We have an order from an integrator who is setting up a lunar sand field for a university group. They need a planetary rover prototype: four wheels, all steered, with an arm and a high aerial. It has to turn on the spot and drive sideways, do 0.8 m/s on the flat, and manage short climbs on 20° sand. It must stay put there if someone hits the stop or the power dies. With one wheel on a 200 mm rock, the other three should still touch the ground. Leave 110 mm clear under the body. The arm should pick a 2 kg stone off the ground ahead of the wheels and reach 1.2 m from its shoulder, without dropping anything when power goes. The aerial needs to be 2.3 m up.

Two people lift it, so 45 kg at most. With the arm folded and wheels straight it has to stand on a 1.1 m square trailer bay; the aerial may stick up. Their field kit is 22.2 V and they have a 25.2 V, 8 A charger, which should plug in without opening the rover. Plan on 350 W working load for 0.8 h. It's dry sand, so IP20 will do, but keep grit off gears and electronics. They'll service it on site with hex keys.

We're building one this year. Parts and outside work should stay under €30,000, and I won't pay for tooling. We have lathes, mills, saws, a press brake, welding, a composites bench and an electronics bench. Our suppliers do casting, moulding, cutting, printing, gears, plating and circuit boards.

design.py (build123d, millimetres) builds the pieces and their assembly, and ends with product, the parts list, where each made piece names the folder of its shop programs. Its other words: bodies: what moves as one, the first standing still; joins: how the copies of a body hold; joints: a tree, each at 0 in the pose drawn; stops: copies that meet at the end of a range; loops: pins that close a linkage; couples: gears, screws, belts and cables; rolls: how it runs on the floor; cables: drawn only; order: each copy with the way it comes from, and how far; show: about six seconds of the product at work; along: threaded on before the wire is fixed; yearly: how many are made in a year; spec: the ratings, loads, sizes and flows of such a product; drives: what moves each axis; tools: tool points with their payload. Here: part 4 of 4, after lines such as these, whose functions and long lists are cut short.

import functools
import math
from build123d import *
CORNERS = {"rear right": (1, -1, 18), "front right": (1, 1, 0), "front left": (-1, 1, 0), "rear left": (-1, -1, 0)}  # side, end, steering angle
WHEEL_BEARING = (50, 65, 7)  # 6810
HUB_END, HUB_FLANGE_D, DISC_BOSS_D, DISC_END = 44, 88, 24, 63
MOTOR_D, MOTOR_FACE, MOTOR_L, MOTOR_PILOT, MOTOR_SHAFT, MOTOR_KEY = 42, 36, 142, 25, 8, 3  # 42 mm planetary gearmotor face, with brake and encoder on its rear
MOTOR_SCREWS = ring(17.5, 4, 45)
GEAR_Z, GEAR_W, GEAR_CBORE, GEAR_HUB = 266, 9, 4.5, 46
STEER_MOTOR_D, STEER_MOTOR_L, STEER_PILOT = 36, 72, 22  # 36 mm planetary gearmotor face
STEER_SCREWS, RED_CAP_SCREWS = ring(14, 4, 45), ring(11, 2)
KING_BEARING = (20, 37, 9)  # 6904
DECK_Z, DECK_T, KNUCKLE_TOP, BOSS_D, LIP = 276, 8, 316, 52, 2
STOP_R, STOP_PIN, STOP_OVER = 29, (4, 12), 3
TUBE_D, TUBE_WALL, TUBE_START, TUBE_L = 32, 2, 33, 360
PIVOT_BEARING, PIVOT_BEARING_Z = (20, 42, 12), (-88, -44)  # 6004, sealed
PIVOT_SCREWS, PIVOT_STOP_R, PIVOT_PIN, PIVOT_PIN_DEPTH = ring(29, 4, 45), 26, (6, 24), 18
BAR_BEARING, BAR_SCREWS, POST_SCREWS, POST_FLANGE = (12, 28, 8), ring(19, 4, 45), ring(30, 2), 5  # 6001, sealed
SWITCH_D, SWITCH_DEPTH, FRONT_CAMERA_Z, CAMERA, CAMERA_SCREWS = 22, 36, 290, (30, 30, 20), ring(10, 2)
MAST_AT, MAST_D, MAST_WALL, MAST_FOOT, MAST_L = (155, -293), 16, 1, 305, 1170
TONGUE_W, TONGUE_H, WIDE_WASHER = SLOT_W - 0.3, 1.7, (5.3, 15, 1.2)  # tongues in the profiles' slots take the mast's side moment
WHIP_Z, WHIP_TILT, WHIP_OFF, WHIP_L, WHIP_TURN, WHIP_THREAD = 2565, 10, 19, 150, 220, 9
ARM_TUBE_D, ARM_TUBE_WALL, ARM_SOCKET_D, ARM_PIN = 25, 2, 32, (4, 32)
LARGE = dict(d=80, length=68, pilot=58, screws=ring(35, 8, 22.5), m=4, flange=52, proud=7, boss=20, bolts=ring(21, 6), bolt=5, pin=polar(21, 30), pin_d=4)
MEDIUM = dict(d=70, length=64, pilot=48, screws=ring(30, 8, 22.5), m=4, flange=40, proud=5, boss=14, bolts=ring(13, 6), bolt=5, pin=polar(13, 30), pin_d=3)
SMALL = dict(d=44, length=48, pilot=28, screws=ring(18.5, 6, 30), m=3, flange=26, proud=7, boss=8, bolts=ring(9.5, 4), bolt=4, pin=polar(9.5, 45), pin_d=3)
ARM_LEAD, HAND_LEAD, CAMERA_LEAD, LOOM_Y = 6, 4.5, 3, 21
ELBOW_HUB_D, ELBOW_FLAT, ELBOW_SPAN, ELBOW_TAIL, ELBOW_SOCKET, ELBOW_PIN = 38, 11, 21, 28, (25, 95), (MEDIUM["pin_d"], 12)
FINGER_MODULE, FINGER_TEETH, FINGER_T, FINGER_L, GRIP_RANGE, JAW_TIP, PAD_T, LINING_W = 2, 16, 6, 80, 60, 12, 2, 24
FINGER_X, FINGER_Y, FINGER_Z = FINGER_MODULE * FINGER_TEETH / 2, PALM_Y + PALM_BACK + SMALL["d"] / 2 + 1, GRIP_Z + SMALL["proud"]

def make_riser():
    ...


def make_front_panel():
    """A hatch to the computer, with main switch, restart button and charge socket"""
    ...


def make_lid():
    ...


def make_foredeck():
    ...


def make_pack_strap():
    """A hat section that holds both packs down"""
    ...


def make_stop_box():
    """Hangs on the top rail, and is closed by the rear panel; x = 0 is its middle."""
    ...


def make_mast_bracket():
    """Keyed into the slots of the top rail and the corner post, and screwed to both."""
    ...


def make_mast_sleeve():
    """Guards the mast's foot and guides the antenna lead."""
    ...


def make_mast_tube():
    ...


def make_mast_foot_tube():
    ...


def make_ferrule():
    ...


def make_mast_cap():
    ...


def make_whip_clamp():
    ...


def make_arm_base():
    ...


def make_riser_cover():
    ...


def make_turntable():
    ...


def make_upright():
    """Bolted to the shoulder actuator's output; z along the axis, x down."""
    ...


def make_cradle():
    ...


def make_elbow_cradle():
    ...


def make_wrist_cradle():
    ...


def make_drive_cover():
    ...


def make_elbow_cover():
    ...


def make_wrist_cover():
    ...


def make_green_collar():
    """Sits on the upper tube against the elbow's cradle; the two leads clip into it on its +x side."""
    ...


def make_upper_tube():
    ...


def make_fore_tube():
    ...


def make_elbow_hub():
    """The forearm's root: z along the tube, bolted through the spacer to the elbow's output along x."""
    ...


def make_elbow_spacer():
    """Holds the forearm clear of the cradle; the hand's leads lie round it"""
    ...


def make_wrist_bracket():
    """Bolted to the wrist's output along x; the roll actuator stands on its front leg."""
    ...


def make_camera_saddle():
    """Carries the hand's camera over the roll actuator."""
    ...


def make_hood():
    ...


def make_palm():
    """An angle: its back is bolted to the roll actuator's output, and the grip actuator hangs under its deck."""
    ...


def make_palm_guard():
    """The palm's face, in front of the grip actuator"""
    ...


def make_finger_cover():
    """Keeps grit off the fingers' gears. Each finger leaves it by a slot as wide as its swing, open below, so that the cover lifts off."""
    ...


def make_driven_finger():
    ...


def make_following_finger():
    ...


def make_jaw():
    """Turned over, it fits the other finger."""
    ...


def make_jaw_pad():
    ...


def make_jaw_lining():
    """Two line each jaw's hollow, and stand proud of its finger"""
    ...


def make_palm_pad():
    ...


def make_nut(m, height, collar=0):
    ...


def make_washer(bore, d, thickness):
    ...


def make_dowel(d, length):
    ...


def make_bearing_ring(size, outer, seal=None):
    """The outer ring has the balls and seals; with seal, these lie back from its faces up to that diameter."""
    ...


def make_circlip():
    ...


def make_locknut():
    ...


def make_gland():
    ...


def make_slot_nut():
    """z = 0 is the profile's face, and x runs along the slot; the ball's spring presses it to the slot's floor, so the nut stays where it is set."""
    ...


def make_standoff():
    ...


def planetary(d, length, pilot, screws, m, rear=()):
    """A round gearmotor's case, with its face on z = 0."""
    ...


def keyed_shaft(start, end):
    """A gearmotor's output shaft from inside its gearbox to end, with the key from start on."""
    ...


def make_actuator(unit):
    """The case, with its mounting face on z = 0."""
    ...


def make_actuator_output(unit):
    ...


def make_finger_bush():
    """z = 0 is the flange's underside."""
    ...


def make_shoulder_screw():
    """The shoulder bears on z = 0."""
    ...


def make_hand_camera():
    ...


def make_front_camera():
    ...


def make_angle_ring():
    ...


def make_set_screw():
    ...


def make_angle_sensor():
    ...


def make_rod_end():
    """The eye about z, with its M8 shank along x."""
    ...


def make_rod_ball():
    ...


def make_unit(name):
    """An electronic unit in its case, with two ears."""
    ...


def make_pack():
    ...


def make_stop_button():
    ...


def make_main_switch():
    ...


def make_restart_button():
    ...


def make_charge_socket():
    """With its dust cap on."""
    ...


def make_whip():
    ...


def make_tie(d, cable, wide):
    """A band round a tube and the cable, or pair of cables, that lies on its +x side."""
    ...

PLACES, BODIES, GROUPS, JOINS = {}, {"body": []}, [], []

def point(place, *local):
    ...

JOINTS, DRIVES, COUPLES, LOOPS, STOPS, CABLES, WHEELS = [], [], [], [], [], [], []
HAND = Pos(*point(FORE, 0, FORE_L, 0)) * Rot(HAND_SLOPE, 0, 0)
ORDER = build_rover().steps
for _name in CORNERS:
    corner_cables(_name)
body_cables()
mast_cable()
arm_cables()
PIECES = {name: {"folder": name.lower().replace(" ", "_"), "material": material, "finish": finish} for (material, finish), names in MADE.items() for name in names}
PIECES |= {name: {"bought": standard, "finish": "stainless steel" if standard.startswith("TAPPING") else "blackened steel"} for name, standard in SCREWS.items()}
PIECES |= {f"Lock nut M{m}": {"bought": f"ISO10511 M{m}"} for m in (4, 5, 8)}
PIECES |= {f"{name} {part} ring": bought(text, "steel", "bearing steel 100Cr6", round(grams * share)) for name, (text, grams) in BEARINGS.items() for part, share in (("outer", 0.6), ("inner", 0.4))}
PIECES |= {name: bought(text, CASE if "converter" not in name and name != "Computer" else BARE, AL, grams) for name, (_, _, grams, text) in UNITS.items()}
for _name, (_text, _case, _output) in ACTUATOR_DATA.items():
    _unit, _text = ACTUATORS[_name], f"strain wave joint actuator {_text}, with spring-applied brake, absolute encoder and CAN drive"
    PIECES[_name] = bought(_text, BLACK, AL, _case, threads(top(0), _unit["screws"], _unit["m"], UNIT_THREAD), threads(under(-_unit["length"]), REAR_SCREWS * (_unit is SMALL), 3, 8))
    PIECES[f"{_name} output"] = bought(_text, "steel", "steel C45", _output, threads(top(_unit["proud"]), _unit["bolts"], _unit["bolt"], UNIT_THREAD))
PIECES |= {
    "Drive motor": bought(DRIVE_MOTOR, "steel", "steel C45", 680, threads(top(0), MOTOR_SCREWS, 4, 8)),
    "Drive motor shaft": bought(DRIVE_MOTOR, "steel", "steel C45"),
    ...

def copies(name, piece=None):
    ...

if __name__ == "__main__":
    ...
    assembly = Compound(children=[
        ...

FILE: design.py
        *copies("Pack strap", make_pack_strap()),  # Pack strap
        *copies("Front panel", make_front_panel()),  # Front panel
        *copies("Stop box", make_stop_box()),  # Stop box
        *copies("Foredeck", make_foredeck()),  # Foredeck
        *copies("Lid", make_lid()),  # Lid
        *copies("Turntable", make_turntable()),  # Turntable
        *copies("Upright", make_upright()),  # Upright
        *copies("Arm base", make_arm_base()),  # Arm base
        *copies("Riser", make_riser()),  # Riser
        *copies("Riser cover", make_riser_cover()),  # Riser cover
        *copies("Wrist cradle", make_wrist_cradle()),  # Wrist cradle
        *copies("Wrist cover", make_wrist_cover()),  # Wrist cover
        *copies("Fore tube", make_fore_tube()),  # Fore tube
        *copies("Elbow hub", make_elbow_hub()),  # Elbow hub
        *copies("Elbow spacer", make_elbow_spacer()),  # Elbow spacer
        *copies("Wrist bracket", make_wrist_bracket()),  # Wrist bracket
        *copies("Hood", make_hood()),  # Hood
        *copies("Camera saddle", make_camera_saddle()),  # Camera saddle
        *copies("Palm", make_palm()),  # Palm
        *copies("Palm guard", make_palm_guard()),  # Palm guard
        *copies("Finger cover", make_finger_cover()),  # Finger cover
        *copies("Palm pad", make_palm_pad()),  # Palm pad
        *copies("Driven finger", make_driven_finger()),  # Driven finger
        *copies("Jaw", make_jaw()),  # Jaw
        *copies("Jaw pad", make_jaw_pad()),  # Jaw pad
        *copies("Jaw lining", make_jaw_lining()),  # Jaw lining
        *copies("Following finger", make_following_finger()),  # Following finger
        *copies("Cradle", make_cradle()),  # Cradle
        *copies("Drive cover", make_drive_cover()),  # Drive cover
        *copies("Elbow cradle", make_elbow_cradle()),  # Elbow cradle
        *copies("Elbow cover", make_elbow_cover()),  # Elbow cover
        *copies("Upper tube", make_upper_tube()),  # Upper tube
        *copies("Green collar", make_green_collar()),  # Green collar
        *copies("Mast bracket", make_mast_bracket()),  # Mast bracket
        *copies("Mast foot tube", make_mast_foot_tube()),  # Mast foot tube
        *copies("Mast sleeve", make_mast_sleeve()),  # Mast sleeve
        *copies("Ferrule", make_ferrule()),  # Ferrule
        *copies("Mast tube", make_mast_tube()),  # Mast tube
        *copies("Whip clamp", make_whip_clamp()),  # Whip clamp
        *copies("Mast cap", make_mast_cap()),  # Mast cap
        *copies("Rocker stop pin", make_dowel(*PIVOT_PIN)),  # Rocker stop pin
        *copies("Pivot bearing outer ring", make_bearing_ring(PIVOT_BEARING, outer=True)),  # Pivot bearing outer ring
        *copies("Pivot bearing inner ring", make_bearing_ring(PIVOT_BEARING, outer=False)),  # Pivot bearing inner ring
        *copies("Locknut", make_locknut()),  # Locknut
        *copies("Gland", make_gland()),  # Gland
        *copies("Slot nut", make_slot_nut()),  # Slot nut
        *copies("Standoff", make_standoff()),  # Standoff
        *copies("Computer", make_unit("Computer")),  # Computer
        *copies("Contactor", make_unit("Contactor")),  # Contactor
        *copies("Main fuse", make_unit("Main fuse")),  # Main fuse
        *copies("Charge fuse", make_unit("Charge fuse")),  # Charge fuse
        *copies("Pack sockets", make_unit("Pack sockets")),  # Pack sockets
        *copies("Radio", make_unit("Radio")),  # Radio
        *copies("Logic converter", make_unit("Logic converter")),  # Logic converter
        *copies("Washer M5", make_washer(5.3, 10, 1)),  # Washer M5
        *copies("Wide washer M5", make_washer(*WIDE_WASHER)),  # Wide washer M5
        *copies("Bar bearing outer ring", make_bearing_ring(BAR_BEARING, outer=True)),  # Bar bearing outer ring
        *copies("Bar bearing inner ring", make_bearing_ring(BAR_BEARING, outer=False)),  # Bar bearing inner ring
        *copies("Washer M8", make_washer(8.4, 16, 3)),  # Washer M8
        *copies("Lock nut M8", make_nut(8, 6.8, 2)),  # Lock nut M8
        *copies("Lock nut M5", make_nut(5, 4.7, 1.5)),  # Lock nut M5
        *copies("Steering stop pin", make_dowel(*STOP_PIN)),  # Steering stop pin
        *copies("Steering motor", planetary(STEER_MOTOR_D, STEER_MOTOR_L, STEER_PILOT, STEER_SCREWS, 3, RED_CAP_SCREWS)),  # Steering motor
        *copies("Steering motor shaft", keyed_shaft(DECK_T + 0.5, DECK_Z + DECK_T - GEAR_Z)),  # Steering motor shaft
        *copies("Kingpin bearing outer ring", make_bearing_ring(KING_BEARING, outer=True)),  # Kingpin bearing outer ring
        *copies("Kingpin bearing inner ring", make_bearing_ring(KING_BEARING, outer=False)),  # Kingpin bearing inner ring
        *copies("Angle ring", make_angle_ring()),  # Angle ring
        *copies("Set screw", make_set_screw()),  # Set screw
        *copies("Angle sensor", make_angle_sensor()),  # Angle sensor
        *copies("Wheel bearing outer ring", make_bearing_ring(WHEEL_BEARING, outer=True, seal=61.8)),  # Wheel bearing outer ring
        *copies("Wheel bearing inner ring", make_bearing_ring(WHEEL_BEARING, outer=False)),  # Wheel bearing inner ring
        *copies("Drive motor", planetary(MOTOR_D, MOTOR_L, MOTOR_PILOT, MOTOR_SCREWS, 4)),  # Drive motor
        *copies("Drive motor shaft", keyed_shaft(HUB_END - MOTOR_FACE, DISC_END - MOTOR_FACE - 1)),  # Drive motor shaft
        *copies("Circlip", make_circlip()),  # Circlip
        *copies("Washer M4", make_washer(4.3, 9, 0.8)),  # Washer M4
        *copies("Jam nut", make_nut(8, 4)),  # Jam nut
        *copies("Rod end", make_rod_end()),  # Rod end
        *copies("Rod end ball", make_rod_ball()),  # Rod end ball
        *copies("Rocker tie", make_tie(TUBE_D, 6, 4.8)),  # Rocker tie
        *copies("Pack", make_pack()),  # Pack
        *copies("Main switch", make_main_switch()),  # Main switch
        *copies("Restart button", make_restart_button()),  # Restart button
        *copies("Charge socket", make_charge_socket()),  # Charge socket
        *copies("Panel nut", make_nut(SWITCH_D, 4)),  # Panel nut
        *copies("Front camera", make_front_camera()),  # Front camera
        *copies("Stop button", make_stop_button()),  # Stop button
        *copies("Large actuator", make_actuator(LARGE)),  # Large actuator
        *copies("Large actuator output", make_actuator_output(LARGE)),  # Large actuator output
        *copies("Medium actuator", make_actuator(MEDIUM)),  # Medium actuator
        *copies("Medium actuator output", make_actuator_output(MEDIUM)),  # Medium actuator output
        *copies("Small actuator", make_actuator(SMALL)),  # Small actuator
        *copies("Small actuator output", make_actuator_output(SMALL)),  # Small actuator output
        *copies("Tube pin", make_dowel(*ARM_PIN)),  # Tube pin
        *copies("Elbow pin", make_dowel(*ELBOW_PIN)),  # Elbow pin
        *copies("Finger bush", make_finger_bush()),  # Finger bush
        *copies("Shoulder screw", make_shoulder_screw()),  # Shoulder screw
        *copies("Hand camera", make_hand_camera()),  # Hand camera
        *copies("Loom strap", make_tie(ARM_TUBE_D, ARM_LEAD + CAMERA_LEAD + 0.4, 50)),  # Loom strap
        *copies("Forearm tie", make_tie(ARM_TUBE_D, HAND_LEAD + CAMERA_LEAD + 0.4, 3.6)),  # Forearm tie
        *copies("Forearm strap", make_tie(ARM_TUBE_D, HAND_LEAD + CAMERA_LEAD + 0.4, 50)),  # Forearm strap
        *copies("Whip", make_whip()),  # Whip
        *copies("Whip nut", make_nut(WHIP_THREAD, 2.5)),  # Whip nut
        *copies("Lock nut M4", make_nut(4, 3.2, 1.5)),  # Lock nut M4
        *copies("Mast tie", make_tie(MAST_D, 5, 4.8)),  # Mast tie
        *copies("Button screw M3x10"),  # Button screw M3x10
        *copies("Button screw M3x6"),  # Button screw M3x6
        *copies("Button screw M3x8"),  # Button screw M3x8
        *copies("Button screw M4x12"),  # Button screw M4x12
        *copies("Button screw M4x16"),  # Button screw M4x16
        *copies("Button screw M5x10"),  # Button screw M5x10
        *copies("Button screw M5x12"),  # Button screw M5x12
        *copies("Button screw M5x16"),  # Button screw M5x16
        *copies("Button screw M5x8"),  # Button screw M5x8
        *copies("Countersunk screw M3x12"),  # Countersunk screw M3x12
        *copies("Countersunk screw M3x14"),  # Countersunk screw M3x14
        *copies("Countersunk screw M4x10"),  # Countersunk screw M4x10
        *copies("Countersunk screw M4x12"),  # Countersunk screw M4x12
        *copies("Countersunk screw M4x16"),  # Countersunk screw M4x16
        *copies("Countersunk screw M5x16"),  # Countersunk screw M5x16
        *copies("Countersunk screw M6x20"),  # Countersunk screw M6x20
        *copies("Socket screw M3x20"),  # Socket screw M3x20
        *copies("Socket screw M3x40"),  # Socket screw M3x40
        *copies("Socket screw M3x8"),  # Socket screw M3x8
        *copies("Socket screw M4x20"),  # Socket screw M4x20
        *copies("Socket screw M4x25"),  # Socket screw M4x25
        *copies("Socket screw M4x35"),  # Socket screw M4x35
        *copies("Socket screw M4x40"),  # Socket screw M4x40
        *copies("Socket screw M5x12"),  # Socket screw M5x12
        *copies("Socket screw M5x20"),  # Socket screw M5x20
        *copies("Socket screw M5x35"),  # Socket screw M5x35
        *copies("Socket screw M5x45"),  # Socket screw M5x45
        *copies("Socket screw M5x50"),  # Socket screw M5x50
        *copies("Socket screw M6x50"),  # Socket screw M6x50
        *copies("Socket screw M8x25"),  # Socket screw M8x25
        *copies("Socket screw M8x30"),  # Socket screw M8x30
        *copies("Tapping screw 2.9x13"),  # Tapping screw 2.9x13
        *copies("Tapping screw 2.9x19"),  # Tapping screw 2.9x19
        *copies("Tapping screw 2.9x32"),  # Tapping screw 2.9x32
        *copies("Tapping screw 4.2x38"),  # Tapping screw 4.2x38
    ])

ON_THE_SPOT = {f"{name} steering": side * end * 45 - steer for name, (side, end, steer) in CORNERS.items()}
STRAIGHT = {f"{name} steering": -steer for name, (_, _, steer) in CORNERS.items()}
product = {
    "name": "Four-wheel-steered planetary rover prototype",
    "yearly": 1,
    "pieces": PIECES,
    "bodies": BODIES,
    "joins": JOINS,
    "joints": JOINTS,
    "stops": STOPS,
    "loops": LOOPS,
    "couples": COUPLES,
    "drives": DRIVES,
    "tools": [{"on": "Palm-1", "at": point(HAND, 0, FINGER_Y + FINGER_L - JAW_TIP / 2, 0), "payload_kg": 2}],
    "rolls": {"along": [0, 1, 0], "wheels": WHEELS},
    "cables": CABLES,
    "order": GROUPS + ORDER,
    "show": [
        {"move": STRAIGHT, "seconds": 0.5},
        {"move": {"roll": 600}, "seconds": 1.5},
        {"move": ON_THE_SPOT | {"elbow": 95, "shoulder": 20}, "seconds": 1.2},
        {"move": {"shoulder": 164, "elbow": 89, "wrist bend": -15, "wrist roll": 90, "grip": 50}, "seconds": 1.6},
        {"move": {"grip": 12}, "seconds": 0.4},
        {"move": STRAIGHT | {"shoulder": 125, "elbow": 85, "arm yaw": -40, "wrist bend": 40, "wrist roll": 0}, "seconds": 1.3},
    ],
    "spec": {"grams": 40000, "volts": 22.2, "watts": 350, "run_hours": 0.8, "ip": 20},
}
